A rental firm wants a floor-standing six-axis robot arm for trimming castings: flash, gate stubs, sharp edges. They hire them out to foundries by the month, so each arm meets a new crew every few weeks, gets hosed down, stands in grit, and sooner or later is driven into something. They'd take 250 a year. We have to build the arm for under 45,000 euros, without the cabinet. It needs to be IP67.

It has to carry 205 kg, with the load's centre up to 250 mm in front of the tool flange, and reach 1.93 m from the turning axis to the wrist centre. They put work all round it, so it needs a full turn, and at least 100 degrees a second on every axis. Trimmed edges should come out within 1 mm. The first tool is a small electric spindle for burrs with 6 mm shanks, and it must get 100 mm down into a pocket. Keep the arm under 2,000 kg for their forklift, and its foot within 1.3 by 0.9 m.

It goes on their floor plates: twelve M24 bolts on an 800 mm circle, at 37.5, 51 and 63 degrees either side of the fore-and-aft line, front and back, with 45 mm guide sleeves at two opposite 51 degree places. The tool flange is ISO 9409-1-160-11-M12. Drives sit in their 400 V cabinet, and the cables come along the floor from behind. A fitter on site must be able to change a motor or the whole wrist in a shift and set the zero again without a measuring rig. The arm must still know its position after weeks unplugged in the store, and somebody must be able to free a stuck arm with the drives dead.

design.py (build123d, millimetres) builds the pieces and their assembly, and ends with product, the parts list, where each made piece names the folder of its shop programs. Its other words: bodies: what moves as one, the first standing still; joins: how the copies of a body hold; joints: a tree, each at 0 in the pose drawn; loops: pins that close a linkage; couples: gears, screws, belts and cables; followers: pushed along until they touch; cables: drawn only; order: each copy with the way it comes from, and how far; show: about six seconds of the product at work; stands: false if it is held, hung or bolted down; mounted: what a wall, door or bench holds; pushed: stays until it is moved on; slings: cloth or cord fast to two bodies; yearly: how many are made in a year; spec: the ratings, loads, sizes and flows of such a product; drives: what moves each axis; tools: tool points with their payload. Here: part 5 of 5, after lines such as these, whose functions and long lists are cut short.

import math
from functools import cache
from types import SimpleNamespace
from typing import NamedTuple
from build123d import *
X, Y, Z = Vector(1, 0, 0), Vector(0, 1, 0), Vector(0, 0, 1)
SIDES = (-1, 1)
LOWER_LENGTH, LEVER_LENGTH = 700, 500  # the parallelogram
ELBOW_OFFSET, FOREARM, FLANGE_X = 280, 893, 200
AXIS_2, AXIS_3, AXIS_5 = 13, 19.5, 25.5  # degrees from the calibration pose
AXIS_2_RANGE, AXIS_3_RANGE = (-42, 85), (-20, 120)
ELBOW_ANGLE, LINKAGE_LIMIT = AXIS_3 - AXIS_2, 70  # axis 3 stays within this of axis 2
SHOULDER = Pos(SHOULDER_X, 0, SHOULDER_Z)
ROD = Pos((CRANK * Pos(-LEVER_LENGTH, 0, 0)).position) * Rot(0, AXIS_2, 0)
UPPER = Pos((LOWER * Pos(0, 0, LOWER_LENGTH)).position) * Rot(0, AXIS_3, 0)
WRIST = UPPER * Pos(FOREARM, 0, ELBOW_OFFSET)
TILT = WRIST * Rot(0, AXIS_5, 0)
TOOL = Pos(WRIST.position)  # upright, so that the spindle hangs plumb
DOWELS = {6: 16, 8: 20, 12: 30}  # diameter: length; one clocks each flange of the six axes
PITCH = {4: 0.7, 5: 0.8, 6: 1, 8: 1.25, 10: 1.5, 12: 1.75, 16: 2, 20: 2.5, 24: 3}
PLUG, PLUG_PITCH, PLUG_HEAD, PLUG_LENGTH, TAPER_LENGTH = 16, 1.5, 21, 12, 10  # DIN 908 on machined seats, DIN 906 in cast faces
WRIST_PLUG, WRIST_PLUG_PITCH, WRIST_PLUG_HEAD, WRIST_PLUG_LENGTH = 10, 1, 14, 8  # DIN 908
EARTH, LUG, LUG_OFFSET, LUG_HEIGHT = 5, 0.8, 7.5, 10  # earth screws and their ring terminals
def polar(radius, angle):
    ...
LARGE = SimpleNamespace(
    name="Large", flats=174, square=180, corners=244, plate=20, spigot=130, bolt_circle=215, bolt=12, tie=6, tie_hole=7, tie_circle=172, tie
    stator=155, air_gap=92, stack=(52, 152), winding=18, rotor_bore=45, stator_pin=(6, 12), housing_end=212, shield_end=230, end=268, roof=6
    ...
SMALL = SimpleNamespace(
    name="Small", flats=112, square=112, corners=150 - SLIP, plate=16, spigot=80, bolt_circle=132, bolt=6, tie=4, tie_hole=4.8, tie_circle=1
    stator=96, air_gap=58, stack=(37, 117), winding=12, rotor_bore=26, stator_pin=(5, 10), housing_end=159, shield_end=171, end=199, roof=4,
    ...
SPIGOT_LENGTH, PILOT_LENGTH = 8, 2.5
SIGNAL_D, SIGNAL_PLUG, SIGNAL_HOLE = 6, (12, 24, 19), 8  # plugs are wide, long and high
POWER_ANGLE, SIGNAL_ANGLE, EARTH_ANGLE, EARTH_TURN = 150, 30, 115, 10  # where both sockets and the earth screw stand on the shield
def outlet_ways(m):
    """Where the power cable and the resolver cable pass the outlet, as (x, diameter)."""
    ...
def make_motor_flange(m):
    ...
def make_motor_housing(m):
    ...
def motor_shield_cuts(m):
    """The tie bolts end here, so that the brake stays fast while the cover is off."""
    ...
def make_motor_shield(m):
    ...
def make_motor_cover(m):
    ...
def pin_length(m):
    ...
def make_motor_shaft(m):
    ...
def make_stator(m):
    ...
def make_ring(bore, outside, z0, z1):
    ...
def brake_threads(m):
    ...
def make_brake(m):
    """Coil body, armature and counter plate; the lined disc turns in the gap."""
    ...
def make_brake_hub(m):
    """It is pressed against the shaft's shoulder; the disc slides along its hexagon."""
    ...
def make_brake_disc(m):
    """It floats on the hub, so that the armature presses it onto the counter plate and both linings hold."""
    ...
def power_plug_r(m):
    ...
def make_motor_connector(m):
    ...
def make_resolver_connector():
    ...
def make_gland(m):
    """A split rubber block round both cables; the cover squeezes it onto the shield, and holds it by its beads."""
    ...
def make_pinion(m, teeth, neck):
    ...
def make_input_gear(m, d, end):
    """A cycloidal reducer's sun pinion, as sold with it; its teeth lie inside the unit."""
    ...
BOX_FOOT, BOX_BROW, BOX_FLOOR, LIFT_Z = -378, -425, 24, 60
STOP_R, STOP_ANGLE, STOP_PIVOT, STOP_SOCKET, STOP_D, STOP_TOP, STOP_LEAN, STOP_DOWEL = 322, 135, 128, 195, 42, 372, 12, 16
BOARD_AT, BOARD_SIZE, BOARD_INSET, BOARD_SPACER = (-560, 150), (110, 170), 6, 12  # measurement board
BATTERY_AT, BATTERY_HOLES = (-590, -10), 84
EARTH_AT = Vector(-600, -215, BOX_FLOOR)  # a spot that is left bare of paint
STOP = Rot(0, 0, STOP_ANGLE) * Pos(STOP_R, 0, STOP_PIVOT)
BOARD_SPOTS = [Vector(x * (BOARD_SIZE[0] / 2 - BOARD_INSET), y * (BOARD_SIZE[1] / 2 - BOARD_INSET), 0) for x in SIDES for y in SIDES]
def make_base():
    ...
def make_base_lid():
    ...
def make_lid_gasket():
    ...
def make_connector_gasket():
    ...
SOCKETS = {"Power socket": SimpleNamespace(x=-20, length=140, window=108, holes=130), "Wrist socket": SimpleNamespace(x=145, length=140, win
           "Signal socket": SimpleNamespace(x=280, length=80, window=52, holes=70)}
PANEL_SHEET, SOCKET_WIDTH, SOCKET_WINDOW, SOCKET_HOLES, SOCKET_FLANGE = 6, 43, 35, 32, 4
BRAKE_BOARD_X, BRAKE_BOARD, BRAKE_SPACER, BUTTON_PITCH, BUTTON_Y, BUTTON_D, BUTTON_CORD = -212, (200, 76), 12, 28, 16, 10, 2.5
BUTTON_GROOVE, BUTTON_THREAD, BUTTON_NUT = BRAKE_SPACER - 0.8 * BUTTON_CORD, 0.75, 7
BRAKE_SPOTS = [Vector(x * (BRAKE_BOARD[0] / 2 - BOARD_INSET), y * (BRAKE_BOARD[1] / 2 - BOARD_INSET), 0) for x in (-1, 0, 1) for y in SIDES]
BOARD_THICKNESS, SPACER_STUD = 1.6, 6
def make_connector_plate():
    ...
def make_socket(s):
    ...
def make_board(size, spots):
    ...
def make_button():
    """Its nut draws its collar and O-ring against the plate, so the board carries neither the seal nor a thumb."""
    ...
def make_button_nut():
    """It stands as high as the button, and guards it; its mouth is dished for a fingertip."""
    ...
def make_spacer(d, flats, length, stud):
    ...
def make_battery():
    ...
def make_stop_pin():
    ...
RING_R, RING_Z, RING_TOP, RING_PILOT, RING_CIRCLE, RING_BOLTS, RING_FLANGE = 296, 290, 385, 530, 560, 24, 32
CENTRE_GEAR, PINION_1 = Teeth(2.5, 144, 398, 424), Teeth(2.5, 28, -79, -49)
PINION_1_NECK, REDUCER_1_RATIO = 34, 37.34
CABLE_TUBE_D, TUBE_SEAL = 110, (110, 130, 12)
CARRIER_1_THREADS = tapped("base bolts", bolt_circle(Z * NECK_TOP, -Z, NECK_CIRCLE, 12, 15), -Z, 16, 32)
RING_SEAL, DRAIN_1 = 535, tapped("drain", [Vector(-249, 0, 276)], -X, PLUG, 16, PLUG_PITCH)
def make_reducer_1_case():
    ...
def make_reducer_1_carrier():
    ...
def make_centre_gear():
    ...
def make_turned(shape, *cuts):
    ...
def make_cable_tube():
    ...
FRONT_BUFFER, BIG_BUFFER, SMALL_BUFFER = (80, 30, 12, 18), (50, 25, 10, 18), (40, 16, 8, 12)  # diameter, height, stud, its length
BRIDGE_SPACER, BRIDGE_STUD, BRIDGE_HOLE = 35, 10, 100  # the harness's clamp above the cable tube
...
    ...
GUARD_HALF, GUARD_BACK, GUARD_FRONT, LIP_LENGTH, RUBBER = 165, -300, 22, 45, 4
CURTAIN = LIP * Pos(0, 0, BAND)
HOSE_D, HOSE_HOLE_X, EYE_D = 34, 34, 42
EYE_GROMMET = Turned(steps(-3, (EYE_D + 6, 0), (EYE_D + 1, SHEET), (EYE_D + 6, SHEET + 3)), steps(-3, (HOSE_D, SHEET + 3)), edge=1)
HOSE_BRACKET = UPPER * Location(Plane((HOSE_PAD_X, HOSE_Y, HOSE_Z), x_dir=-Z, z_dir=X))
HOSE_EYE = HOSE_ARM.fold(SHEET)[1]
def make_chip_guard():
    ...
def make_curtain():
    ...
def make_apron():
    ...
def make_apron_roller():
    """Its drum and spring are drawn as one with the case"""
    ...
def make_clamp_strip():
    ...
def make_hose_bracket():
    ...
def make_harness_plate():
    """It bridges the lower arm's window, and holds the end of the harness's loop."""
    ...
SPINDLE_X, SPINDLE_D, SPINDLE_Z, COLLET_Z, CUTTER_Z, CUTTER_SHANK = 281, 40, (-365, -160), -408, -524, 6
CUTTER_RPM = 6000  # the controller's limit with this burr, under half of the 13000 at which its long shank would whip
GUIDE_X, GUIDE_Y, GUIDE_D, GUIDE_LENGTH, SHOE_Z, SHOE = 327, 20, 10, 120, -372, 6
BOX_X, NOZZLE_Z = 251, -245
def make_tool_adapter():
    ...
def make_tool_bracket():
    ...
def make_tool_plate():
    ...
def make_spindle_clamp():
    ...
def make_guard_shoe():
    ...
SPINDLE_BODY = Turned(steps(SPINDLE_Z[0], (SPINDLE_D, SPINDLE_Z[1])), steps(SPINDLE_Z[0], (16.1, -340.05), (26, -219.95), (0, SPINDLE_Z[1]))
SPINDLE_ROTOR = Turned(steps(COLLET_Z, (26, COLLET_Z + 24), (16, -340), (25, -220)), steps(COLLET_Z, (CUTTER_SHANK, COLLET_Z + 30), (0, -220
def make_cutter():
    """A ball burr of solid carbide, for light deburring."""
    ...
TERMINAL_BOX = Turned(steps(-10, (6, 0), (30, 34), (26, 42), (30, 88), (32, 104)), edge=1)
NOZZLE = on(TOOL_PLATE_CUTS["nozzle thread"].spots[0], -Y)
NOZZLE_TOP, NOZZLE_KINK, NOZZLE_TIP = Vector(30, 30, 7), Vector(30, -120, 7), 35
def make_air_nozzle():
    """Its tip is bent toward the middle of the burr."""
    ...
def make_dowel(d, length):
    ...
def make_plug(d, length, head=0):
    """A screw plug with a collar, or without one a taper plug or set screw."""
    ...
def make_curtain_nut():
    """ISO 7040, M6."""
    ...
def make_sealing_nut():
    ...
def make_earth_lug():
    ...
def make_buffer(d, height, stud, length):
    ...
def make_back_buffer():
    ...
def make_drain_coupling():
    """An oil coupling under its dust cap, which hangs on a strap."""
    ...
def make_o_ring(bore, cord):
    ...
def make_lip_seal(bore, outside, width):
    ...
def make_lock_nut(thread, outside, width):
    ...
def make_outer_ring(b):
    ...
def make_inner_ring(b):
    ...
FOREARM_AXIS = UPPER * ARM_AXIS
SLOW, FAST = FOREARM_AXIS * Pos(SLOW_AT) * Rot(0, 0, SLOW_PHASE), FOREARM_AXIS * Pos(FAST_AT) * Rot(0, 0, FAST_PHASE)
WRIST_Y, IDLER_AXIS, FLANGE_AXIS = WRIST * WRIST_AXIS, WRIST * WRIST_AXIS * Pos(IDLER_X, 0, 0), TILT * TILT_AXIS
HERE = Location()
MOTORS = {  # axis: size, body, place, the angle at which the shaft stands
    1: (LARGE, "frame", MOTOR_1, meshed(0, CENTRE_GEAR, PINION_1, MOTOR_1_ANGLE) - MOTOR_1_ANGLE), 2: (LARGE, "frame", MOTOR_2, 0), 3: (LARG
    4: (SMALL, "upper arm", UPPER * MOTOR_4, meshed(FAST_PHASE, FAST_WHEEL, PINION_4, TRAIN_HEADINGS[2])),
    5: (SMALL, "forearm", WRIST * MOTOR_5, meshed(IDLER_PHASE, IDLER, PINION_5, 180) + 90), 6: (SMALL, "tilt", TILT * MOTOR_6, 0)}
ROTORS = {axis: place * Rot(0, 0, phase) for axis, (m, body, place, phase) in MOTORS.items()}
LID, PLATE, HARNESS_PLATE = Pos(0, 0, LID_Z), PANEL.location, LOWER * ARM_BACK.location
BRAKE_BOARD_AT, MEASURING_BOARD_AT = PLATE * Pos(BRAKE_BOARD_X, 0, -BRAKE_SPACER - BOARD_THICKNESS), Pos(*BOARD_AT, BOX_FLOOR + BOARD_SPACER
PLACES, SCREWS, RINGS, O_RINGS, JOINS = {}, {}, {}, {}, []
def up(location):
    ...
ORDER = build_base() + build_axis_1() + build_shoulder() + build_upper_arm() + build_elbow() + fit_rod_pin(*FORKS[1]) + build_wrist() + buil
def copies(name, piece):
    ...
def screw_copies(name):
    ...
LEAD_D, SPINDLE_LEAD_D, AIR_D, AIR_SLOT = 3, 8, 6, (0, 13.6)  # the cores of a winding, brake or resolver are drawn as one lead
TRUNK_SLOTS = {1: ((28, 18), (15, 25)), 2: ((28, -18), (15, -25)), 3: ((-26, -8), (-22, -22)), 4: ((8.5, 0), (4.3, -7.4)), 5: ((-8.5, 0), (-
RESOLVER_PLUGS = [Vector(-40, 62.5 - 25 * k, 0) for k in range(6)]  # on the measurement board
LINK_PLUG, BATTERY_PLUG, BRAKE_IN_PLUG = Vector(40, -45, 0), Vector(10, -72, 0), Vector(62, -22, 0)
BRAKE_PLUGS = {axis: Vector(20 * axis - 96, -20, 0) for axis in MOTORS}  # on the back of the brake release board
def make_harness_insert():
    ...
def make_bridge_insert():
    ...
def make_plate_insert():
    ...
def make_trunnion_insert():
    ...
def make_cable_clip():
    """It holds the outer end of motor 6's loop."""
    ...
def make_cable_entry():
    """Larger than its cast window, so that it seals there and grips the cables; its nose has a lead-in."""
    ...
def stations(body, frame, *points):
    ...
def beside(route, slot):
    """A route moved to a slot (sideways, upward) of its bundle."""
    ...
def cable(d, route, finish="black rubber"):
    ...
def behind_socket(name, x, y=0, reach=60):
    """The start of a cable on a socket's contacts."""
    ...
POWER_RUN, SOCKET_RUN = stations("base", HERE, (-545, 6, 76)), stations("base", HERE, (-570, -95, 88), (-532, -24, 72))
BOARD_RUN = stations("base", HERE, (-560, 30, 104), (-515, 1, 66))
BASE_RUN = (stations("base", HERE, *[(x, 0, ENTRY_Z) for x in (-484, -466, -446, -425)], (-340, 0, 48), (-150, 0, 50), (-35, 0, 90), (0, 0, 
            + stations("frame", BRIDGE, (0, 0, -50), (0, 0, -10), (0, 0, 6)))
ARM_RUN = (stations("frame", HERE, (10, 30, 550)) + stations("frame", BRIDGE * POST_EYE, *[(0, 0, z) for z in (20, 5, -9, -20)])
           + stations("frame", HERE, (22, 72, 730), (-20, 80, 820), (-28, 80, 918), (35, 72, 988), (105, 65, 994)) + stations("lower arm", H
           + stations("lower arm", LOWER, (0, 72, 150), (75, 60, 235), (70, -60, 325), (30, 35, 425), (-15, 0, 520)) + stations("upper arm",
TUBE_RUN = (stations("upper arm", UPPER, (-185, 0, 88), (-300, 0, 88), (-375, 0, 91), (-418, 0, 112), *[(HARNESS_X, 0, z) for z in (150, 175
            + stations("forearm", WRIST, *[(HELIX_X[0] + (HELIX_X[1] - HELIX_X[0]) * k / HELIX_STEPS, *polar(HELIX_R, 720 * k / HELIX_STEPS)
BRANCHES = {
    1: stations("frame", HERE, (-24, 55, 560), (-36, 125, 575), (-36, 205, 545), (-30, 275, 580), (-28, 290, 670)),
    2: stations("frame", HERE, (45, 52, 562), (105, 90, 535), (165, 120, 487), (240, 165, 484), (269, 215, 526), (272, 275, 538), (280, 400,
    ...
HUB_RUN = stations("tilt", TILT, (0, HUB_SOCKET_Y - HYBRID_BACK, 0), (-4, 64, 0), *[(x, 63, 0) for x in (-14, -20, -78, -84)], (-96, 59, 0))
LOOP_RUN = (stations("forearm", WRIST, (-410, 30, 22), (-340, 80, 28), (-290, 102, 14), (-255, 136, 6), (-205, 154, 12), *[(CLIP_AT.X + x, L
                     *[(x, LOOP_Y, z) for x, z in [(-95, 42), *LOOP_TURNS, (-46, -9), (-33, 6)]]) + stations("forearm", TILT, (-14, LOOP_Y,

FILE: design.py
def cores(m, angle, radius, length, shift, way):
    """From the end of a cable's sheath, round the resolver's boss, to the back of its plug; way is the sense in which they go round."""
    z, start = m.outlet_z, 4 - m.stator / 2
    end = Rot(0, 0, angle) * Pos(radius, -way * length / 2, z)
    ring = (m.boss + m.stator) / 4 - 3
    return [(shift, start, z), *[(*polar(ring, 270 + way * turn), z) for turn in (28, 58)], end.position]


def motor_cables(axis):
    """Power cable with earth and brake cores, resolver cable with thermistor cores, and the leads inside the motor."""
    m, body, at, _ = MOTORS[axis]
    trunk, runs = BASE_RUN + ARM_RUN * (axis >= 4) + TUBE_RUN * (axis >= 5), []
    socket, socket_run = (behind_socket("Power socket", 22 * (axis - 2)), POWER_RUN) if m is LARGE else (behind_socket("Wrist socket", 14 * (axis - 5)), SOCKET_RUN)
    # Behind the socket, the brake's two cores leave the power cable's sheath for a plug of their own on the brake release board.
    brake = stations("base", PLATE, (-85, -4 * axis, -52)) + stations("base", BRAKE_BOARD_AT, BRAKE_PLUGS[axis] + Vector(14, 0, -30), BRAKE_PLUGS[axis])
    runs.append(cable(LEAD_D, socket[1:] + brake, "red plastic"))
    plug = stations("base", MEASURING_BOARD_AT, *[RESOLVER_PLUGS[axis - 1] + Z * z for z in (BOARD_THICKNESS, 45)])
    wall, top = -m.flats / 2, m.shield_end + PILOT_LENGTH
    for start, lead_in, slot, (shift, size) in zip((socket, plug), (socket_run, BOARD_RUN), TRUNK_SLOTS[axis], outlet_ways(m)):
        branch = beside(LOOP_RUN, (0, -shift)) * (axis == 6) + [(b, p + at.x_axis.direction * shift) for b, p in BRANCHES[axis]]
        end = stations(body, at, *[(shift, y, m.outlet_z) for y in (wall - 35, wall) * (axis < 6) + (4 - m.stator / 2,)])
        route = start + beside(lead_in + trunk, slot)
        if axis in DIVISION_SOCKETS:
            division = lambda *heights: stations("forearm", WRIST * DIVISION_AT * Pos(DIVISION_SOCKETS[axis]), *[(shift, 0, DIVISION_SHEET + z) for z in heights])
            runs.append(cable(size, route + division(HYBRID_END + 30, HYBRID_END)))
            route = division(-HYBRID_BACK, -HYBRID_BACK - 20)
        if axis == 6:
            runs.append(cable(LEAD_D, [(b, p + at.x_axis.direction * shift) for b, p in HUB_RUN] + end))
        runs.append(cable(size, route + branch + end * (axis < 6), ORANGE if axis in (2, 3) else "black rubber"))
    (power_x, _), (signal_x, _) = outlet_ways(m)
    power, signal = (lambda *point, angle=angle: (Rot(0, 0, angle) * Pos(*point)).position for angle in (POWER_ANGLE, SIGNAL_ANGLE))
    lug = motor_shield_cuts(m)["earth thread"].spots[0] + Vector(*polar(LUG_OFFSET, EARTH_TURN), LUG_HEIGHT)
    winding, plug_back = m.stack[1] + m.winding, power(power_plug_r(m), -m.plug[1] / 2, lug.Z + 5)
    leads = [("black rubber", cores(m, POWER_ANGLE, power_plug_r(m), m.plug[1], power_x, -1)), ("grey plastic", cores(m, SIGNAL_ANGLE, m.lead_r - 3, SIGNAL_PLUG[1], signal_x, 1)),
             ("black rubber", [power(m.lead_r, -1.6, z) for z in (top, m.tail_z - 4, winding)]),
             ("red plastic", [power(m.lead_r, 1.6, top), power(m.lead_r, 1.6, m.tail_z - 4), power(m.brake / 2, 1.6, m.tail_z - 16)]),
             ("grey plastic", [signal(m.lead_r, 0, z) for z in (top, m.tail_z - 4, winding)]),
             ("grey plastic", [signal(m.lead_r - 3 - SIGNAL_PLUG[0] / 2, 0, top + 17), signal(m.boss / 2, 0, m.resolver_z[1] + 2), signal(m.resolver / 2, 0, m.resolver_z[1] + 2.5), signal(m.resolver / 2 - 4, 0, m.resolver_z[1])]),
             (EARTH_LEAD, [lug, lug + Z * 5 + (plug_back - lug).cross(Z).cross(Z) * -0.3, plug_back])]
    return runs + [cable(LEAD_D, stations(body, at, *lead), colour) for colour, lead in leads]


def board_cables():
    measuring = lambda p: stations("base", MEASURING_BOARD_AT, p + Z * 40, p + Z * BOARD_THICKNESS)
    battery = stations("base", Pos(*BATTERY_AT, BOX_FLOOR), (10, 10, 37), (10, 25, 60))
    earth = behind_socket("Power socket", 46, reach=35) + stations("base", Pos(EARTH_AT - X * LUG_OFFSET), (-10, 60, 40), (0, 0, 30), (0, 0, LUG_HEIGHT))
    link = behind_socket("Signal socket", 0, reach=45) + stations("base", HERE, (-575, -180, 135), (-535, 40, 135)) + measuring(LINK_PLUG)
    release = behind_socket("Wrist socket", -46, reach=35) + stations("base", PLATE, (-20, 24, -48)) + stations("base", BRAKE_BOARD_AT, BRAKE_IN_PLUG + Vector(12, 8, -28), BRAKE_IN_PLUG)
    return [cable(4, earth, EARTH_LEAD), cable(SIGNAL_D, link), cable(LEAD_D, battery + measuring(BATTERY_PLUG), "red plastic"), cable(SIGNAL_D, release)]


def tool_cables():
    """The spindle's lead and the air line follow the harness, and go on in the hose; spare lead lies in coils under the housing."""
    eye = lambda z: stations("upper arm", HOSE_BRACKET * HOSE_EYE.location, (HOSE_HOLE_X, 0, z))
    coils = [(x, 100 - 45 * k + y, z - 9 * k) for k in range(3) for x, y, z in ((150, 0, 150), (215, -4, 150), (268 - 10 * k, -10, 112), (240 - 10 * k, -18, 76), (186, -26, 118))][:-1]
    lead = behind_socket("Wrist socket", 32) + beside(SOCKET_RUN + BASE_RUN + ARM_RUN, (0, 0)) + stations("upper arm", UPPER, (-90, 35, 92), (-55, 92, 98), (50, 104, 130), *coils, (190, 20, 140)) + eye(22)
    sag = [(706, 70, 1387), (785, 80, 1177), (880, 85, 1003), (1005, 90, 899), (1153, 95, 872), (1304, 100, 920), (1415, 105, 1055)]
    hose = eye(22) + eye(-25) + stations("upper arm", HERE, *sag[:2]) + stations("forearm", HERE, *sag[2:]) + stations("flange", TOOL, (110, 118, -240), (165, 125, -110), (215, 90, -42), (BOX_X - 3, 25, -32), (BOX_X, 0, -56))
    loop = stations("flange", TOOL, (BOX_X + 15, 0, -85), (320, 0, -95), (372, 0, -160), (355, 0, -222), (SPINDLE_X + SPINDLE_D / 2, 0, -232))
    air = behind_socket("Wrist socket", 46) + beside(SOCKET_RUN + BASE_RUN + ARM_RUN, AIR_SLOT)
    air += stations("upper arm", UPPER, (-95, 35, 103), (-55, 92, 107), (50, 100, 145), (135, 80, 172)) + eye(40) + eye(22)
    jet = stations("flange", TOOL, (BOX_X, -15, -95), (BOX_X + 4, -42, -108)) + stations("flange", TOOL * NOZZLE, NOZZLE_TOP + Y * 55, NOZZLE_TOP)
    return [cable(SPINDLE_LEAD_D, lead), cable(HOSE_D, hose), cable(SPINDLE_LEAD_D, loop), cable(AIR_D, air), cable(AIR_D, jet)]


ORANGE, GREY_STEEL, EARTH_LEAD = "#f26b12 paint", "blackened steel", "#9ac21c plastic"

if __name__ == "__main__":
    assembly = Compound(children=[
        *copies("Base", make_base()),  # Base
        *copies("Base lid", make_base_lid()),  # Base lid
        *copies("Lid gasket", make_lid_gasket()),  # Lid gasket
        *copies("Connector plate", make_connector_plate()),  # Connector plate
        *copies("Connector gasket", make_connector_gasket()),  # Connector gasket
        *copies("Power socket", make_socket(SOCKETS["Power socket"])),  # Power socket
        *copies("Wrist socket", make_socket(SOCKETS["Wrist socket"])),  # Wrist socket
        *copies("Signal socket", make_socket(SOCKETS["Signal socket"])),  # Signal socket
        *copies("Measurement board", make_board(BOARD_SIZE, BOARD_SPOTS)),  # Measurement board
        *copies("Brake release board", make_board(BRAKE_BOARD, BRAKE_SPOTS)),  # Brake release board
        *copies("Brake button", make_button()),  # Brake button
        *copies("Button nut", make_button_nut()),  # Button nut
        *copies("Board spacer", make_spacer(4, 7, BOARD_SPACER, SPACER_STUD)),  # Board spacer
        *copies("Battery", make_battery()),  # Battery
        *copies("Cable entry", make_cable_entry()),  # Cable entry
        *copies("Stop pin", make_stop_pin()),  # Stop pin
        *copies("Stop pin dowel", make_dowel(STOP_DOWEL, 65)),  # Stop pin dowel
        *copies("Axis 1 carrier", make_reducer_1_carrier()),  # Axis 1 carrier
        *copies("Axis 1 case", make_reducer_1_case()),  # Axis 1 case
        *copies("Centre gear", make_centre_gear()),  # Centre gear
        *copies("Axis 1 pinion", make_pinion(LARGE, PINION_1, PINION_1_NECK)),  # Axis 1 pinion
        *copies("Cable tube", make_cable_tube()),  # Cable tube
        *copies("Cable tube seal", make_lip_seal(*TUBE_SEAL)),  # Cable tube seal
        *copies("Frame", make_frame()),  # Frame
        *copies("Ear cap", make_ear_cap()),  # Ear cap
        *copies("Harness bridge", make_harness_bridge()),  # Harness bridge
        *copies("Bridge spacer", make_spacer(8, 13, BRIDGE_SPACER, BRIDGE_STUD)),  # Bridge spacer
        *copies("Bridge insert", make_bridge_insert()),  # Bridge insert
        *copies("Shoulder reducer case", make_reducer_2_case()),  # Shoulder reducer case
        *copies("Shoulder reducer output", make_reducer_2_output()),  # Shoulder reducer output
        *copies("Shoulder input gear", make_input_gear(LARGE, 36, -86)),  # Shoulder input gear
        *copies("Shoulder cover", make_shoulder_cover()),  # Shoulder cover
        *copies("Drain coupling", make_drain_coupling()),  # Drain coupling
        *copies("Lower arm", make_lower_arm()),  # Lower arm
        *copies("Crank", make_crank()),  # Crank
        *copies("Crank bearing spacer", make_crank_bearing_spacer()),  # Crank bearing spacer
        *copies("Parallel rod", make_rod()),  # Parallel rod
        *copies("Crank pin", make_rod_pin(CRANK_FORK)),  # Crank pin
        *copies("Lever pin", make_rod_pin(LEVER_HALF)),  # Lever pin
        *copies("Thrust ring", make_thrust_ring()),  # Thrust ring
        *copies("Eye cover", make_eye_cover()),  # Eye cover
        *copies("Stub shaft", make_stub_shaft()),  # Stub shaft
        *copies("Elbow seal", make_lip_seal(*ELBOW_SEAL)),  # Elbow seal
        *copies("Elbow nut", make_lock_nut(ELBOW_BEARING.bore, 80, NUT_WIDTH)),  # Elbow nut
        *copies("Elbow cap", make_elbow_cap()),  # Elbow cap
        *copies("Arm housing", make_arm_housing()),  # Arm housing
        *copies("Gear cover", make_gear_cover()),  # Gear cover
        *copies("Rear cap", make_rear_cap()),  # Rear cap
        *copies("Arm tube", make_arm_tube()),  # Arm tube
        *copies("Front tube seal", make_lip_seal(*FRONT_SEAL)),  # Front tube seal
        *copies("Rear tube seal", make_lip_seal(*REAR_SEAL)),  # Rear tube seal
        *copies("Tube gear", make_wheel(TUBE_WHEEL, TUBE_GEAR, TUBE_KEY, GEAR_PULLER)),  # Tube gear
        *copies("Tube key", make_key(TUBE_KEY)),  # Tube key
        *copies("Tube nut", make_lock_nut(TUBE_THREAD, 145, 19)),  # Tube nut
        *copies("Preload ring", make_preload_ring()),  # Preload ring
        *copies("Eccentric sleeve", make_eccentric_sleeve()),  # Eccentric sleeve
        *copies("Setting spindle", make_setting_spindle()),  # Setting spindle
        *copies("Setting nut", make_sealing_nut()),  # Setting nut
        *copies("Slow shaft", make_layshaft(SLOW_SHAFT, SLOW_PINION, SLOW_KEY, SLOW_BORE)),  # Slow shaft
        *copies("Slow wheel", make_wheel(wheel_shape(SLOW_WHEEL, SLOW_KEY.d), SLOW_WHEEL, SLOW_KEY)),  # Slow wheel
        *copies("Slow key", make_key(SLOW_KEY)),  # Slow key
        *copies("Fast shaft", make_layshaft(FAST_SHAFT, FAST_PINION, FAST_KEY)),  # Fast shaft
        *copies("Fast wheel", make_wheel(wheel_shape(FAST_WHEEL, FAST_KEY.d), FAST_WHEEL, FAST_KEY)),  # Fast wheel
        *copies("Fast key", make_key(FAST_KEY)),  # Fast key
        *copies("Axis 4 pinion", make_pinion(SMALL, PINION_4, PINION_4_NECK)),  # Axis 4 pinion
        *copies("Wrist housing", make_wrist_housing()),  # Wrist housing
        *copies("Wrist cover", make_wrist_cover()),  # Wrist cover
        *copies("Axis 5 case", make_reducer_5_case()),  # Axis 5 case
        *copies("Axis 5 output", make_reducer_5_output()),  # Axis 5 output
        *copies("Axis 5 input shaft", make_turned(INPUT_5, KEY_5.bed(), INPUT_5_THREAD)),  # Axis 5 input shaft
        *copies("Axis 5 key", make_key(KEY_5)),  # Axis 5 key
        *copies("Axis 5 wheel", make_wheel(wheel_shape(WHEEL_5, KEY_5.d), WHEEL_5, KEY_5)),  # Axis 5 wheel
        *copies("Idler", make_wheel(IDLER_WHEEL, IDLER)),  # Idler
        *copies("Idler pin", make_idler_pin()),  # Idler pin
        *copies("Axis 5 pinion", make_pinion(SMALL, PINION_5, PINION_5_NECK)),  # Axis 5 pinion
        *copies("Trunnion", make_trunnion()),  # Trunnion
        *copies("Trunnion seal", make_lip_seal(*TRUNNION_SEAL)),  # Trunnion seal
        *copies("Trunnion insert", make_trunnion_insert()),  # Trunnion insert
        *copies("Cable clip", make_cable_clip()),  # Cable clip
        *copies("Division plate", make_division_plate()),  # Division plate
        *copies("Division socket", make_division_socket()),  # Division socket
        *copies("Division plug", make_division_plug()),  # Division plug
        *copies("Tilt housing", make_tilt_housing()),  # Tilt housing
        *copies("Tilt lid", make_tilt_lid()),  # Tilt lid
        *copies("Axis 6 case", make_reducer_6_case()),  # Axis 6 case
        *copies("Axis 6 output", make_reducer_6_output()),  # Axis 6 output
        *copies("Axis 6 input gear", make_input_gear(SMALL, 19, -56)),  # Axis 6 input gear
        *copies("Turning disc", make_turning_disc()),  # Turning disc
        *copies("Chip guard", make_chip_guard()),  # Chip guard
        *copies("Curtain", make_curtain()),  # Curtain
        *copies("Apron", make_apron()),  # Apron
        *copies("Apron roller", make_apron_roller()),  # Apron roller
        *copies("Clamp strip", make_clamp_strip()),  # Clamp strip
        *copies("Hose bracket", make_hose_bracket()),  # Hose bracket
        *copies("Tool adapter", make_tool_adapter()),  # Tool adapter
        *copies("Flange dowel", make_dowel(FLANGE_DOWEL, 24)),  # Flange dowel
        *copies("Tool bracket", make_tool_bracket()),  # Tool bracket
        *copies("Tool plate", make_tool_plate()),  # Tool plate
        *copies("Spindle clamp", make_spindle_clamp()),  # Spindle clamp
        *copies("Guide rod", make_dowel(GUIDE_D, GUIDE_LENGTH)),  # Guide rod
        *copies("Guard shoe", make_guard_shoe()),  # Guard shoe
        *copies("Spindle body", make_turned(SPINDLE_BODY)),  # Spindle body
        *copies("Spindle rotor", make_turned(SPINDLE_ROTOR)),  # Spindle rotor
        *copies("Cutter", make_cutter()),  # Cutter
        *copies("Terminal box", make_turned(TERMINAL_BOX)),  # Terminal box
        *copies("Air nozzle", make_air_nozzle()),  # Air nozzle
        *copies("Cover dowel", make_dowel(CASE_DOWEL, CASE_DOWEL_LENGTH)),  # Cover dowel
        *copies("Clocking dowel 12", make_dowel(12, DOWELS[12])),  # Clocking dowel 12
        *copies("Clocking dowel 8", make_dowel(8, DOWELS[8])),  # Clocking dowel 8
        *copies("Clocking dowel 6", make_dowel(6, DOWELS[6])),  # Clocking dowel 6
        *copies("Wrist gasket", make_wrist_gasket()),  # Wrist gasket
        *copies("Tilt gasket", make_tilt_gasket()),  # Tilt gasket
        *copies("Oil plate", make_oil_plate()),  # Oil plate
        *copies("Bonded washer", make_ring(*BONDED_WASHER[:2], 0, BONDED_WASHER[2])),  # Bonded washer
        *copies("Idler shim", make_ring(*IDLER_SHIM[:2], 0, IDLER_SHIM[2])),  # Idler shim
        *copies("Harness plate", make_harness_plate()),  # Harness plate
        *copies("Plate insert", make_plate_insert()),  # Plate insert
        *copies("Harness insert", make_harness_insert()),  # Harness insert
        *copies("Eye grommet", make_turned(EYE_GROMMET)),  # Eye grommet
        *copies("Earth lug", make_earth_lug()),  # Earth lug
        *copies("Curtain nut", make_curtain_nut()),  # Curtain nut
        *copies("Blanking screw", make_plug(8, 10)),  # Blanking screw
        *copies("Taper plug", make_plug(PLUG, TAPER_LENGTH)),  # Taper plug
        *copies("Wrist plug", make_plug(WRIST_PLUG, WRIST_PLUG_LENGTH, WRIST_PLUG_HEAD)),  # Wrist plug
        *copies("Grease plug", make_plug(WRIST_PLUG, WRIST_PLUG_LENGTH)),  # Grease plug
        *copies("Oil plug", make_plug(PLUG, PLUG_LENGTH, PLUG_HEAD)),  # Oil plug
        *copies("Front buffer", make_buffer(*FRONT_BUFFER)),  # Front buffer
        *copies("Back buffer", make_back_buffer()),  # Back buffer
        *copies("Large buffer", make_buffer(*BIG_BUFFER)),  # Large buffer
        *copies("Small buffer", make_buffer(*SMALL_BUFFER)),  # Small buffer
        *copies("Motor gland", make_gland(LARGE)),  # Motor gland
        *copies("Motor grommet", make_gland(SMALL)),  # Motor grommet
        *copies("Resolver connector", make_resolver_connector()),  # Resolver connector
        *copies("Large motor flange", make_motor_flange(LARGE)),  # Large motor flange
        *copies("Large motor housing", make_motor_housing(LARGE)),  # Large motor housing
        *copies("Large motor shield", make_motor_shield(LARGE)),  # Large motor shield
        *copies("Large motor cover", make_motor_cover(LARGE)),  # Large motor cover
        *copies("Large motor shaft", make_motor_shaft(LARGE)),  # Large motor shaft
        *copies("Large stator", make_stator(LARGE)),  # Large stator

        *copies("Large stator pin", make_dowel(*LARGE.stator_pin)),  # Large stator pin
        *copies("Large rotor", make_ring(LARGE.rotor_bore, LARGE.air_gap - 1.6, *LARGE.stack)),  # Large rotor
        *copies("Large brake", make_brake(LARGE)),  # Large brake
        *copies("Large brake hub", make_brake_hub(LARGE)),  # Large brake hub
        *copies("Large brake disc", make_brake_disc(LARGE)),  # Large brake disc
        *copies("Large resolver", make_ring(LARGE.resolver_bore + 13, LARGE.resolver, *LARGE.resolver_z)),  # Large resolver
        *copies("Large resolver rotor", make_ring(LARGE.resolver_bore, LARGE.resolver_bore + 12, *LARGE.resolver_z)),  # Large resolver rotor
        *copies("Large shaft seal", make_lip_seal(*LARGE.seal)),  # Large shaft seal
        *copies("Large motor connector", make_motor_connector(LARGE)),  # Large motor connector
        *copies("Large pinion pin", make_dowel(LARGE.pin, pin_length(LARGE))),  # Large pinion pin
        *copies("Large drive bearing outer ring", make_outer_ring(RINGS["Large drive bearing"])),  # Large drive bearing outer ring
        *copies("Large drive bearing inner ring", make_inner_ring(RINGS["Large drive bearing"])),  # Large drive bearing inner ring
        *copies("Large tail bearing outer ring", make_outer_ring(RINGS["Large tail bearing"])),  # Large tail bearing outer ring
        *copies("Large tail bearing inner ring", make_inner_ring(RINGS["Large tail bearing"])),  # Large tail bearing inner ring
        *screw_copies("Large brake screw"),  # Large brake screw
        *screw_copies("Large tie bolt"),  # Large tie bolt
        *screw_copies("Large cover screw"),  # Large cover screw
        *screw_copies("Large motor screw"),  # Large motor screw
        *copies("Small motor flange", make_motor_flange(SMALL)),  # Small motor flange
        *copies("Small motor housing", make_motor_housing(SMALL)),  # Small motor housing
        *copies("Small motor shield", make_motor_shield(SMALL)),  # Small motor shield
        *copies("Small motor cover", make_motor_cover(SMALL)),  # Small motor cover
        *copies("Small motor shaft", make_motor_shaft(SMALL)),  # Small motor shaft
        *copies("Small stator", make_stator(SMALL)),  # Small stator
        *copies("Small stator pin", make_dowel(*SMALL.stator_pin)),  # Small stator pin
        *copies("Small rotor", make_ring(SMALL.rotor_bore, SMALL.air_gap - 1.6, *SMALL.stack)),  # Small rotor
        *copies("Small brake", make_brake(SMALL)),  # Small brake
        *copies("Small brake hub", make_brake_hub(SMALL)),  # Small brake hub
        *copies("Small brake disc", make_brake_disc(SMALL)),  # Small brake disc
        *copies("Small resolver", make_ring(SMALL.resolver_bore + 13, SMALL.resolver, *SMALL.resolver_z)),  # Small resolver
        *copies("Small resolver rotor", make_ring(SMALL.resolver_bore, SMALL.resolver_bore + 12, *SMALL.resolver_z)),  # Small resolver rotor
        *copies("Small shaft seal", make_lip_seal(*SMALL.seal)),  # Small shaft seal
        *copies("Small motor connector", make_motor_connector(SMALL)),  # Small motor connector
        *copies("Small pinion pin", make_dowel(SMALL.pin, pin_length(SMALL))),  # Small pinion pin
        *copies("Small drive bearing outer ring", make_outer_ring(RINGS["Small drive bearing"])),  # Small drive bearing outer ring
        *copies("Small drive bearing inner ring", make_inner_ring(RINGS["Small drive bearing"])),  # Small drive bearing inner ring
        *copies("Small tail bearing outer ring", make_outer_ring(RINGS["Small tail bearing"])),  # Small tail bearing outer ring
        *copies("Small tail bearing inner ring", make_inner_ring(RINGS["Small tail bearing"])),  # Small tail bearing inner ring
        *screw_copies("Small brake screw"),  # Small brake screw
        *screw_copies("Small tie bolt"),  # Small tie bolt
        *screw_copies("Small cover screw"),  # Small cover screw
        *screw_copies("Small motor screw"),  # Small motor screw
        *copies("Large O-ring", make_o_ring(*O_RINGS["Large O-ring"])),  # Large O-ring
        *copies("Small O-ring", make_o_ring(*O_RINGS["Small O-ring"])),  # Small O-ring
        *copies("Button O-ring", make_o_ring(*O_RINGS["Button O-ring"])),  # Button O-ring
        *copies("Axis 1 O-ring", make_o_ring(*O_RINGS["Axis 1 O-ring"])),  # Axis 1 O-ring
        *copies("Cover O-ring", make_o_ring(*O_RINGS["Cover O-ring"])),  # Cover O-ring
        *copies("Outer output O-ring", make_o_ring(*O_RINGS["Outer output O-ring"])),  # Outer output O-ring
        *copies("Inner output O-ring", make_o_ring(*O_RINGS["Inner output O-ring"])),  # Inner output O-ring
        *copies("Axis 5 O-ring", make_o_ring(*O_RINGS["Axis 5 O-ring"])),  # Axis 5 O-ring
        *copies("Hub O-ring", make_o_ring(*O_RINGS["Hub O-ring"])),  # Hub O-ring
        *copies("Wrist O-ring", make_o_ring(*O_RINGS["Wrist O-ring"])),  # Wrist O-ring
        *copies("Elbow O-ring", make_o_ring(*O_RINGS["Elbow O-ring"])),  # Elbow O-ring
        *copies("Crank bearing outer ring", make_outer_ring(RINGS["Crank bearing"])),  # Crank bearing outer ring
        *copies("Crank bearing inner ring", make_inner_ring(RINGS["Crank bearing"])),  # Crank bearing inner ring
        *copies("Rod bearing outer ring", make_outer_ring(RINGS["Rod bearing"])),  # Rod bearing outer ring
        *copies("Rod bearing inner ring", make_inner_ring(RINGS["Rod bearing"])),  # Rod bearing inner ring
        *copies("Elbow bearing outer ring", make_outer_ring(RINGS["Elbow bearing"])),  # Elbow bearing outer ring
        *copies("Elbow bearing inner ring", make_inner_ring(RINGS["Elbow bearing"])),  # Elbow bearing inner ring
        *copies("Front tube bearing outer ring", make_outer_ring(RINGS["Front tube bearing"])),  # Front tube bearing outer ring
        *copies("Front tube bearing inner ring", make_inner_ring(RINGS["Front tube bearing"])),  # Front tube bearing inner ring
        *copies("Rear tube bearing outer ring", make_outer_ring(RINGS["Rear tube bearing"])),  # Rear tube bearing outer ring
        *copies("Rear tube bearing inner ring", make_inner_ring(RINGS["Rear tube bearing"])),  # Rear tube bearing inner ring
        *copies("Slow shaft bearing outer ring", make_outer_ring(RINGS["Slow shaft bearing"])),  # Slow shaft bearing outer ring
        *copies("Slow shaft bearing inner ring", make_inner_ring(RINGS["Slow shaft bearing"])),  # Slow shaft bearing inner ring
        *copies("Fast shaft bearing outer ring", make_outer_ring(RINGS["Fast shaft bearing"])),  # Fast shaft bearing outer ring
        *copies("Fast shaft bearing inner ring", make_inner_ring(RINGS["Fast shaft bearing"])),  # Fast shaft bearing inner ring
        *copies("Idler bearing outer ring", make_outer_ring(RINGS["Idler bearing"])),  # Idler bearing outer ring
        *copies("Idler bearing inner ring", make_inner_ring(RINGS["Idler bearing"])),  # Idler bearing inner ring
        *copies("Trunnion bearing outer ring", make_outer_ring(RINGS["Trunnion bearing"])),  # Trunnion bearing outer ring
        *copies("Trunnion bearing inner ring", make_inner_ring(RINGS["Trunnion bearing"])),  # Trunnion bearing inner ring
        *screw_copies("Base bolt"),  # Base bolt
        *screw_copies("Ring screw"),  # Ring screw
        *screw_copies("Bridge screw"),  # Bridge screw
        *screw_copies("Buffer screw"),  # Buffer screw
        *screw_copies("Output bolt"),  # Output bolt
        *screw_copies("Shoulder cover screw"),  # Shoulder cover screw
        *screw_copies("Pin lock screw"),  # Pin lock screw
        *screw_copies("Gear cover screw"),  # Gear cover screw
        *screw_copies("Rear cap screw"),  # Rear cap screw
        *screw_copies("Wrist screw"),  # Wrist screw
        *screw_copies("Wrist cover screw"),  # Wrist cover screw
        *screw_copies("Axis 5 screw"),  # Axis 5 screw
        *screw_copies("Hub bolt"),  # Hub bolt
        *screw_copies("Trunnion screw"),  # Trunnion screw
        *screw_copies("Axis 6 screw"),  # Axis 6 screw
        *screw_copies("Disc screw"),  # Disc screw
        *screw_copies("Lid screw"),  # Lid screw
        *screw_copies("Board screw"),  # Board screw
        *screw_copies("Guard screw"),  # Guard screw
        *screw_copies("Plate screw"),  # Plate screw
        *screw_copies("Socket screw"),  # Socket screw
        *screw_copies("Earth screw"),  # Earth screw
        *screw_copies("Oil plate screw"),  # Oil plate screw
        *screw_copies("Sheet screw"),  # Sheet screw
        *screw_copies("Adapter screw"),  # Adapter screw
        *screw_copies("Bracket screw"),  # Bracket screw
        *screw_copies("Tool plate screw"),  # Tool plate screw
        *screw_copies("Clamp fixing screw"),  # Clamp fixing screw
        *screw_copies("Clamp screw"),  # Clamp screw
    ])


def thread(male, d, pitch, start, end):
    return {"male": male, "d": d, "pitch": pitch, "from": list(start), "to": list(end)}


def threads(holes):
    return [thread(False, holes.size, holes.pitch, p, p - holes.way * holes.length) for p in holes.spots]


def stud(d, length, pitch=0):
    return [thread(True, d, pitch or PITCH[d], Z * 0, Z * -length)]


def spacer_threads(d, length, stud_length):
    return stud(d, stud_length) + [thread(False, d, PITCH[d], Z * length, Z * (length - 2 * d))]


def bought(what, grams, finish="steel", **more):
    return {"bought": what, "grams": grams, "finish": finish, **more}


def made(material, finish, *names):
    return {name: {"folder": name.lower().replace(" ", "_"), "material": material, "finish": finish} for name in names}


def seal(size, grams):
    return bought("radial lip seal {} x {} x {} FKM".format(*size), grams, "black rubber", material="rubber FKM")


def motor_pieces(m):
    motor = f"frameless PM servo motor {m.stator} mm, 400 V {m.kilowatts} kW, {m.torque} N m and {m.amps} A at stall, to 4200 rpm, with thermistor and key notch"
    brake, resolver = f"spring-applied brake 24 V {m.brake_watts} W, {m.brake_torque} N m", f"brushless resolver {m.resolver} mm, 7 V 10 kHz"
    parts = {"stator": bought(motor, m.grams["stator"], "copper"), "rotor": bought(motor, m.grams["rotor"], GREY_STEEL),
             "brake": bought(brake, m.grams["brake"], "zinc steel", threads=threads(brake_threads(m))), "brake disc": bought(brake, m.grams["disc"], GREY_STEEL), "brake hub": bought(brake, m.grams["hub"]),
             "resolver": bought(resolver, m.grams["resolver"]), "resolver rotor": bought(resolver, m.grams["resolver_rotor"], "copper"), "shaft seal": seal(m.seal, m.seal[1] // 4),
             "motor connector": bought(f"keyed power plug and socket, 630 V, 3 phases and earth of {m.plug_amps} A, 2 brake contacts", 2 * m.plug[1] - 30, "black plastic"),
             "pinion pin": {"bought": f"ISO2338 {m.pin}x{pin_length(m)}"}, "stator pin": {"bought": "ISO2338 {}x{}".format(*m.stator_pin), "finish": ORANGE},
             "tie bolt": bought(f"motor tie bolt M{m.tie} x {m.tie_length}, socket head, class 8.8", round(m.tie ** 2 * m.tie_length * 0.0064), GREY_STEEL,
                                threads=[thread(True, m.tie, PITCH[m.tie], Z * (30 - m.tie_length), Z * -m.tie_length)])}
    return ({f"{m.name} {name}": part for name, part in parts.items()} | made("alloy steel 42CrMo4", "steel", f"{m.name} motor shaft")
            | made("aluminium 6061-T6", ORANGE, *[f"{m.name} motor {name}" for name in ("flange", "shield", "cover")]) | made("aluminium 6063-T6", ORANGE, f"{m.name} motor housing"))


# Cap screws are of class 12.9. All screws, the stub shafts and the slotted nuts are set with thread locker, which also seals the threads
# that pass into an oil room; joints without a ring or gasket (motor housings and covers, gear cover, trunnion, tube to wrist, rear cap) take flange sealant. Neither is drawn
PAINTED_SCREWS = ("Ring screw", "Shoulder cover screw", "Large motor screw", "Small motor screw", "Large cover screw", "Small cover screw", "Gear cover screw", "Rear cap screw", "Axis 6 screw")
# The reducers' maker builds their cases and flanges to this robot's drawings, round gear sets of its usual ratings.
REDUCER_1 = f"hollow cycloidal reducer 4900 N m, {REDUCER_1_RATIO}:1, with main bearings, oil seal and centre gear"
REDUCER_2 = f"cycloidal reducer 4900 N m, {REDUCER_2_RATIO}:1, with main bearings, oil seal and input gear"
REDUCER_5 = f"cycloidal reducer 1225 N m, {REDUCER_5_RATIO}:1, with main bearings, oil seal and input shaft"
REDUCER_6 = f"cycloidal reducer 784 N m, {REDUCER_6_RATIO}:1, filled with grease, with its inlet and outlet, main bearings, seal and input gear"
SPINDLE = "high-frequency spindle motor 40 mm, 48 V 500 W, 24000 rpm, with 6 mm collet"
ROLLER = "roll-up way cover for machine tools, 400 wide, 1050 of coated fabric, with spring roller in a case with wiper"
HYBRID = "keyed push-pull hybrid connector, 630 V, 3 phases and earth of 20 A, 2 brake and 8 screened signal contacts:"
PIECES = (
    made("ductile iron", ORANGE, "Base", "Frame", "Shoulder cover", "Lower arm", "Crank", "Parallel rod", "Arm housing", "Arm tube", "Wrist housing", "Tilt housing")
    | made("aluminium A356", ORANGE, "Gear cover", "Rear cap", "Wrist cover")
    | made("case-hardening steel 16MnCr5", "steel", "Axis 1 pinion", "Axis 4 pinion", "Axis 5 pinion", "Tube gear", "Slow shaft", "Slow wheel", "Fast shaft", "Fast wheel", "Axis 5 wheel", "Idler")
    | made("alloy steel 42CrMo4", "steel", "Stub shaft", "Idler pin", "Trunnion", "Setting spindle") | made("alloy steel 42CrMo4", ORANGE, "Crank pin", "Lever pin")
    | made("alloy steel 42CrMo4", GREY_STEEL, "Stop pin") | made("steel C45", "nickel", "Turning disc") | made("steel C45", "steel", "Crank bearing spacer", "Cable tube", "Preload ring", "Eccentric sleeve")
    | made("phosphor bronze", "bronze", "Thrust ring") | made("aluminium 6061-T6", ORANGE, "Elbow cap", "Eye cover") | made("aluminium 6061-T6", "aluminium", "Oil plate")
    | made("steel DC01", "dark grey paint", "Base lid") | made("steel DC01", ORANGE, "Tilt lid", "Harness plate", "Harness bridge") | made("mild steel S235", ORANGE, "Connector plate", "Division plate")
    | made("stainless steel 304", "stainless steel", "Chip guard", "Clamp strip", "Hose bracket", "Guard shoe")
    | made("foam", "black rubber", "Lid gasket", "Connector gasket", "Tilt gasket") | made("rubber NBR", "black rubber", "Wrist gasket") | made("rubber NBR", "#6b6b60 rubber", "Curtain")
    | made("aluminium 6061-T6", "aluminium", "Tool adapter", "Tool plate", "Spindle clamp") | made("aluminium 6061-T6", "black paint", "Tool bracket")
    | made("FR4", "green", "Measurement board", "Brake release board")
    | {name: {"bought": f"ISO{7380 if button else 4762} M{size}x{length}", "finish": ORANGE if name in PAINTED_SCREWS else "stainless steel" if button else GREY_STEEL} for name, (size, length, button) in SCREWS.items()}
    | motor_pieces(LARGE) | motor_pieces(SMALL) | {name: {"bought": f"ORING {bore:g}x{cord}", "material": "rubber NBR"} for name, (bore, cord) in O_RINGS.items()}
    | {f"{name} {ring} ring": bought(f"{b.kind} bearing {b.number}, {b.bore} x {b.outside} x {b.width}", round(b.grams * share)) for name, b in RINGS.items() for ring, share in (("outer", 0.68), ("inner", 0.32))}
    | {f"Clocking dowel {d}": {"bought": f"ISO2338 {d}x{length}"} for d, length in DOWELS.items()}
    | {name: {"bought": f"parallel key DIN 6885 A {k.width} x {k.height} x {k.length}", "material": "steel C45", "finish": "steel"} for name, k in (("Tube key", TUBE_KEY), ("Slow key", SLOW_KEY), ("Fast key", FAST_KEY), ("Axis 5 key", KEY_5))}
    | {"Axis 1 carrier": bought(REDUCER_1, 82000, "dark grey paint", material="ductile iron", threads=threads(CARRIER_1_THREADS)), "Axis 1 case": bought(REDUCER_1, 98000, ORANGE, threads=threads(DRAIN_1)), "Centre gear": bought(REDUCER_1, 16000),
       "Shoulder reducer case": bought(REDUCER_2, 27000, ORANGE), "Shoulder reducer output": bought(REDUCER_2, 39000), "Shoulder input gear": bought(REDUCER_2, 550),
       "Axis 5 case": bought(REDUCER_5, 4700), "Axis 5 output": bought(REDUCER_5, 7400), "Axis 5 input shaft": bought(REDUCER_5, 220),
       "Axis 6 case": bought(REDUCER_6, 6300, threads=threads(CASE_6_THREADS)), "Axis 6 output": bought(REDUCER_6, 4900, threads=threads(OUTPUT_6_THREADS)), "Axis 6 input gear": bought(REDUCER_6, 100),
       "Cable tube seal": seal(TUBE_SEAL, 70), "Elbow seal": seal(ELBOW_SEAL, 28), "Front tube seal": seal(FRONT_SEAL, 200), "Rear tube seal": seal(REAR_SEAL, 80), "Trunnion seal": seal(TRUNNION_SEAL, 55),
       "Elbow nut": bought("slotted lock nut KM12, M60 x 2", 160, threads=[thread(False, ELBOW_BEARING.bore, 2, Z * 0, Z * NUT_WIDTH)]),
       "Tube nut": bought("slotted lock nut KM22, M110 x 2", 965, threads=[thread(False, TUBE_THREAD, 2, Z * 0, Z * 19)]),
       "Setting nut": bought("flanged sealing nut M8, with a polyamide ring in its face", 7, ORANGE, threads=[thread(False, SETTER_THREAD, PITCH[SETTER_THREAD], Z * 0, Z * SETTER_NUT)]),
       "Oil plug": bought("screw plug DIN 908 M16 x 1.5 with bonded seal", 22, ORANGE, threads=stud(PLUG, PLUG_LENGTH, PLUG_PITCH)),
       "Wrist plug": bought("screw plug DIN 908 M10 x 1 with bonded seal", 7, ORANGE, threads=stud(WRIST_PLUG, WRIST_PLUG_LENGTH, WRIST_PLUG_PITCH)),
       "Taper plug": bought("taper plug DIN 906 M16 x 1.5", 12, ORANGE, threads=stud(PLUG, TAPER_LENGTH, PLUG_PITCH)),  # drawn without its taper
       "Grease plug": bought("taper plug DIN 906 M10 x 1", 4, ORANGE, threads=stud(WRIST_PLUG, WRIST_PLUG_LENGTH, WRIST_PLUG_PITCH)),
       "Division socket": bought(f"{HYBRID} socket, thread M25 x 1.5", 45, "nickel", threads=stud(HYBRID_THREAD, HYBRID_BACK, HYBRID_PITCH)), "Division plug": bought(f"{HYBRID} plug", 60, "nickel"),
       "Blanking screw": {"bought": "ISO4026 M8x10", "finish": GREY_STEEL}, "Curtain nut": {"bought": "ISO7040 M6", "finish": "stainless steel"},
       "Bonded washer": bought("bonded sealing washer 6.7 x 10 x 1", 0.4, "zinc steel"), "Idler shim": bought("shim ring DIN 988 20 x 28 x 2", 5),
       "Earth lug": bought("angled ring terminal M5, to 6 mm2", 2, "copper"), "Cover dowel": {"bought": f"ISO2338 {CASE_DOWEL}x{CASE_DOWEL_LENGTH}"},
       "Front buffer": bought("solid polyurethane buffer 80 x 30, 90 Shore A, stud M12 x 18, 60 kN", 330, "black rubber", threads=stud(*FRONT_BUFFER[2:])),
       "Back buffer": bought("solid polyurethane block buffer 120 x 68 x 80, 90 Shore A, on a steel plate with two holes, 92 kN, 1.6 kJ", 1250, "black rubber"),
       "Large buffer": bought("solid polyurethane buffer 50 x 25, 90 Shore A, stud M10 x 18, 24 kN", 95, "black rubber", threads=stud(*BIG_BUFFER[2:])), "Small buffer": bought("solid polyurethane buffer 40 x 16, 90 Shore A, stud M8 x 12, 15 kN", 45, "black rubber", threads=stud(*SMALL_BUFFER[2:])),
       "Motor gland": bought("split sealing gland for cables of 16 and 6 mm, IP67", 50, ORANGE, material="rubber NBR"),
       "Motor grommet": bought("split sealing gland for cables of 8 and 6 mm, IP67", 7, "black rubber", material="rubber NBR"),
       "Resolver connector": bought("keyed signal plug and socket, 8 poles, 50 V, screened", 8, "black plastic"),
       "Drain coupling": bought("oil drain coupling M16 x 1.5 with seal and dust cap", 110, "blue plastic", threads=stud(PLUG, PLUG_LENGTH, PLUG_PITCH)),
       "Bridge insert": bought("split clamping insert 100 mm for 14 cables", 115, "black rubber", material="rubber NBR"),
       "Plate insert": bought("split clamping insert 42 mm for 8 cables", 18, "black rubber", material="rubber NBR"),
       "Trunnion insert": bought("split clamping insert 34 mm for 2 cables", 14, "black rubber", material="rubber NBR"),
       "Cable clip": bought("split clip for cables of 8 and 6 mm, M6", 9, "black plastic", material="PA6"),
       "Bridge spacer": bought("hexagon spacer M8 x 35, male and female", 38, "zinc steel", threads=spacer_threads(8, BRIDGE_SPACER, BRIDGE_STUD)),
       "Cable entry": bought("split sealing insert for 14 cables, IP67", 120, "black rubber", material="rubber NBR"),
       "Harness insert": bought("split sealing insert 38 mm for 4 cables", 17, "black rubber", material="rubber NBR"),
       "Eye grommet": bought("split grommet 34 x 42 for 3 mm sheet", 9, "black rubber", material="rubber NBR"),
       "Ear cap": bought("ribbed plug 24 mm", 14, "yellow plastic", material="TPE"), "Stop pin dowel": {"bought": f"ISO2338 {STOP_DOWEL}x65"}, "Flange dowel": {"bought": f"ISO2338 {FLANGE_DOWEL}x24"},
       "Guide rod": bought(f"ground steel shaft {GUIDE_D} h6 x {GUIDE_LENGTH}", 74),
       "Apron roller": bought(ROLLER, 1500, "black paint"), "Apron": bought(ROLLER, 450, "black rubber", material="fabric"),
       "Power socket": bought("heavy-duty modular socket, size 24 B, 690 V, with nine 70 A contacts, earth, flange gasket and sealing screws, IP67", 420, "grey paint"),
       "Wrist socket": bought("heavy-duty modular socket, size 24 B, 690 V, with twelve 40 A and three 16 A contacts, earth, air coupling, flange gasket and sealing screws, IP67", 420, "grey paint"),
       "Signal socket": bought("heavy-duty socket, size 6 B, 24 contacts, 24 V 5 A, with flange gasket and sealing screws, IP67", 180, "grey paint"),
       "Brake button": bought("sealed push button switch, bush M10 x 0.75, 24 V 2 A", 4, "black plastic", threads=[thread(True, BUTTON_D, BUTTON_THREAD, Z * (BRAKE_SPACER + PANEL_SHEET + BUTTON_NUT - 2), Z * BRAKE_SPACER)]),
       "Button nut": bought("guard nut M10 x 0.75", 7, "nickel", threads=[thread(False, BUTTON_D, BUTTON_THREAD, Z * 0, Z * (BUTTON_NUT - 2))]),
       "Battery": bought("lithium battery pack 3.6 V 17 Ah with protection circuit and thermistor", 130, "blue plastic"),
       "Board spacer": bought("hexagon spacer M4 x 12, male and female", 4, "brass", threads=spacer_threads(4, BOARD_SPACER, SPACER_STUD)),
       "Spindle body": bought(SPINDLE, 1100, "stainless steel"), "Spindle rotor": bought(SPINDLE, 450, GREY_STEEL), "Cutter": bought("carbide burr 14 mm, 6 mm shank", 75),
       "Terminal box": bought("cable junction housing 30 mm, IP67, stud M6", 120, "black plastic", threads=stud(6, 10)), "Air nozzle": bought("chip-blowing nozzle with holder and bendable tip, 2 mm bore, for 6 mm air line", 110, "black plastic")})
for name, shape in (("Stub shaft", STUB), ("Setting spindle", SETTER)):
    PIECES[name]["threads"] = [thread(True, d, pitch, Z * start, Z * end) for d, start, end, pitch in shape.threads]
PIECES["Arm housing"]["threads"] = threads(ARM_HOUSING_CUTS["left stub thread"]) + threads(ARM_HOUSING_CUTS["right stub thread"])


def hinge(name, parent, child, location, axis=None, **more):
    return {"name": name, "type": "hinge", "on": parent, "moves": child, "at": list(location.position), "axis": list(axis or up(location)), **more}


def gears(follows, drive, follower, driver, between):
    return {"follows": follows, "drive": drive, "ratio": -driver.count / follower.count, "between": between}


def reducer(follows, drive, ratio, between):
    return {"follows": follows, "drive": drive, "ratio": ratio, "between": between, "unit": True}


def drive(axis, rated, peak, speed):
    m = MOTORS[axis][0]
    number = [body for body, _ in PLACES[f"{m.name} rotor"]].index(f"rotor {axis}") + 1
    return {"joint": f"axis {axis}", "by": [f"{m.name} stator-{number}", f"{m.name} rotor-{number}"], "rated": rated, "peak": peak, "speed": speed, "brake": True}


def pose(*angles, spindle):
    return {"move": {**{f"axis {k + 1}": angle for k, angle in enumerate(angles) if k != 2}, "elbow": angles[2] - angles[1], "curtain": min(-angles[1], 0), "spindle": spindle}}


BODIES = {"base": []}
for name, entries in PLACES.items():
    for k, (body, _) in enumerate(entries):
        BODIES.setdefault(body, []).append(f"{name}-{k + 1}")

product = {
    "name": "Six-axis machining robot, 205 kg, 1.93 m",
    "yearly": 250,
    "pieces": PIECES,
    "bodies": BODIES,
    "joins": JOINS,
    "joints": [
        hinge("axis 1", "base", "frame", Pos(0, 0, RING_Z), range=[-180, 180]),
        # The parallelogram has two freedoms and three limits: axis 2, the crank (axis 3), and the elbow, whose angle is their difference and whose buffers keep the linkage from lying flat.
        # The controller keeps all three, so each has its whole range only where the others leave it room.
        hinge("axis 2", "frame", "lower arm", SHOULDER, Y, range=[angle - AXIS_2 for angle in AXIS_2_RANGE], after={"elbow": AXIS_3_RANGE[0] - AXIS_2_RANGE[0] - ELBOW_ANGLE}),
        hinge("elbow", "lower arm", "upper arm", UPPER, Y, range=[s * LINKAGE_LIMIT - ELBOW_ANGLE for s in SIDES], after={"axis 2": AXIS_3_RANGE[1] - LINKAGE_LIMIT - AXIS_2, "axis 5": -110 - AXIS_5}),
        hinge("axis 3", "frame", "crank", SHOULDER, Y, range=[angle - AXIS_3 for angle in AXIS_3_RANGE]),
        hinge("rod pivot", "crank", "rod", ROD, Y),
        hinge("axis 4", "upper arm", "forearm", FOREARM_AXIS, range=[-300, 300]),
        hinge("axis 5", "forearm", "tilt", WRIST, Y, range=[-120 - AXIS_5, 120 - AXIS_5]),
        hinge("axis 6", "tilt", "flange", FLANGE_AXIS * Pos(0, 0, DISC_X - 30), range=[-360, 360]),
        hinge("spindle", "flange", "spindle", TOOL * Pos(SPINDLE_X, 0, SPINDLE_Z[0] + 50)),
        hinge("stop pin", "base", "stop pin", STOP, STOP.x_axis.direction, range=[0, 2 * STOP_LEAN]),
        # The rubber curtain bends along its length as it hangs, or as the frame pushes it; it has one hinge
        hinge("curtain", "lower arm", "curtain", CURTAIN * Pos(LIP_LENGTH, 0, RUBBER), Y, range=[-75, 0], flexes="Curtain-1"),
        hinge("centre gear", "frame", "centre gear", Pos(0, 0, RING_TOP)),
        hinge("slow shaft", "upper arm", "slow shaft", SLOW * Pos(0, 0, SLOW_PINION.z0)),
        hinge("fast shaft", "upper arm", "fast shaft", FAST * Pos(0, 0, SLOW_PINION.z0)),
        hinge("wheel 5", "forearm", "wheel 5", WRIST_Y * Pos(0, 0, REDUCER_5_Y)),
        hinge("idler", "forearm", "idler", IDLER_AXIS * Pos(0, 0, KEY_5.z)),
        *[hinge(f"rotor {axis}", body, f"rotor {axis}", at * Pos(0, 0, m.end / 2)) for axis, (m, body, at, _) in MOTORS.items()]],

    "loops": [{"between": ["rod", "upper arm"], "at": list((UPPER * Pos(-LEVER_LENGTH, 0, 0)).position), "axis": list(Y)}],
    "slings": [["Apron-1", "frame", "lower arm"]],
    "couples": [
        reducer("centre gear", "axis 1", -REDUCER_1_RATIO, ["Centre gear-1", "Axis 1 carrier-1"]),
        gears("rotor 1", "centre gear", PINION_1, CENTRE_GEAR, ["Axis 1 pinion-1", "Centre gear-1"]),
        reducer("rotor 2", "axis 2", REDUCER_2_RATIO, ["Shoulder input gear-1", "Shoulder reducer output-1"]),
        reducer("rotor 3", "axis 3", -REDUCER_2_RATIO, ["Shoulder input gear-2", "Shoulder reducer output-2"]),
        gears("slow shaft", "axis 4", SLOW_PINION, TUBE_GEAR, ["Slow shaft-1", "Tube gear-1"]),
        gears("fast shaft", "slow shaft", FAST_PINION, SLOW_WHEEL, ["Fast shaft-1", "Slow wheel-1"]),
        gears("rotor 4", "fast shaft", PINION_4, FAST_WHEEL, ["Axis 4 pinion-1", "Fast wheel-1"]),
        reducer("wheel 5", "axis 5", REDUCER_5_RATIO, ["Axis 5 input shaft-1", "Axis 5 output-1"]),
        gears("idler", "wheel 5", IDLER, WHEEL_5, ["Idler-1", "Axis 5 wheel-1"]),
        gears("rotor 5", "idler", PINION_5, IDLER, ["Axis 5 pinion-1", "Idler-1"]),
        reducer("rotor 6", "axis 6", -REDUCER_6_RATIO, ["Axis 6 input gear-1", "Axis 6 output-1"])],
    "followers": [{"joint": "stop pin", "between": ["Stop pin-1", "Frame-1"], "pushed": True}],
    # Rated torque = motor x ratio x efficiency, or the reducer's rating if less: 33 x 192 x 0.8, 33 x 185 x 0.8, 9.3 x 135 x 0.94, 9.3 x 175 x 0.79, 9.3 x 121 x 0.7.
    # Within the linkage's limit, weight and a payload at the flange ask at most 4400 N m of axis 2, 3400 of axis 3, and 450 of axes 4 and 5 (1050 if it stands 300 further out).
    # Motor 3 stands on the frame and works the elbow 1 : 1 through crank and rod, past axis 2; so it also turns when axis 2 moves and the elbow keeps its angle.
    # The rated torques are held without end at low speed. Full speed, 4200 rpm at most, is for moves of a second or so, fed by the inverters' peak current.
    "drives": [drive(1, 4900, 11000, 130), drive(2, 4850, 11000, 130), drive(3, 4850, 11000, 130) | {"joint": "elbow", "with": "axis 2"},
               drive(4, 1180, 3000, 150), drive(5, 1225, 3000, 120), drive(6, 780, 1500, 190),
               {"joint": "spindle", "by": ["Spindle body-1", "Spindle rotor-1"], "rated": 0.2, "peak": 0.4, "speed": 6 * CUTTER_RPM, "brake": False}],
    "tools": [{"on": "Turning disc-1", "at": list((TILT * Pos(FLANGE_X, 0, 0)).position), "payload_kg": 205}],
    # Supply, from the controller's cabinet, which also holds the drives, their fuses, and the two-channel stop circuit that cuts them and drops the brakes:
    #   motor rails    six inverters, 400 V three-phase. Axes 1 to 3, 24 A rated and 60 A peak: power socket > 4 x 6 mm2 (26 A when bundled) > motor connectors > stators
    #                  Axes 4 to 6, 7 A and 19 A: wrist socket > 4 x 1 mm2 > motor connectors > stators
    #                  All cores of motors 5 and 6 pass a division plug at the wrist's joint, and those of motor 6 a second one in the tilt housing's hub
    #   earth          power socket > earth screw in the base; the fourth cores > an earth screw in each motor, and so to the link that carries it
    #   brake rail     24 V, 4.8 A: wrist socket > brake release board J1; J2 to J7 > a pair of cores in each motor's power cable > motor connectors > brakes 1 to 6.
    #                  A button frees one brake from the service 24 V; a 36 V clamp on each coil lets its brake close within 50 ms
    #   signal rail    24 V, 0.4 A: signal socket > measurement board J7, with its serial link; J1 to J6 > resolver cables > resolver connectors > resolvers and winding thermistors
    #   battery        3.6 V > measurement board J8; without the signal rail it pulses the resolvers, and the board goes on counting turns
    #   spindle rail   48 V three-phase, 8 A, from its own converter: wrist socket > spindle lead > hose > terminal box > spindle
    #   air            6 bar, from a valve in the cell: coupling in the wrist socket > air line > hose > terminal box > nozzle
    "cables": [run for axis in MOTORS for run in motor_cables(axis)] + board_cables() + tool_cables(),
    "order": ORDER,
    "show": [
        {**pose(-50, -28, -30, 0, 30, 0, spindle=360), "seconds": 1.2},
        {**pose(-28, 32, 5, 0, -5, -20, spindle=1080), "seconds": 1.5},
        {**pose(24, 32, 5, 0, -5, 20, spindle=2160), "seconds": 1.4},
        {**pose(34, 0, 0, 55, 35, -60, spindle=2880), "seconds": 1.2},
        {**pose(0, -24, -32, -45, -55, 50, spindle=3240), "seconds": 1.2},
        {**pose(0, 0, 0, 0, 0, 0, spindle=3600), "seconds": 1}],
    "stands": False,
    "mounted": ["Base-1"],
    "spec": {"grams": 1742000, "volts": 400, "watts": 3600, "ip": 67, "mates": [["Turning disc-1", "PCD 160"]]},
}
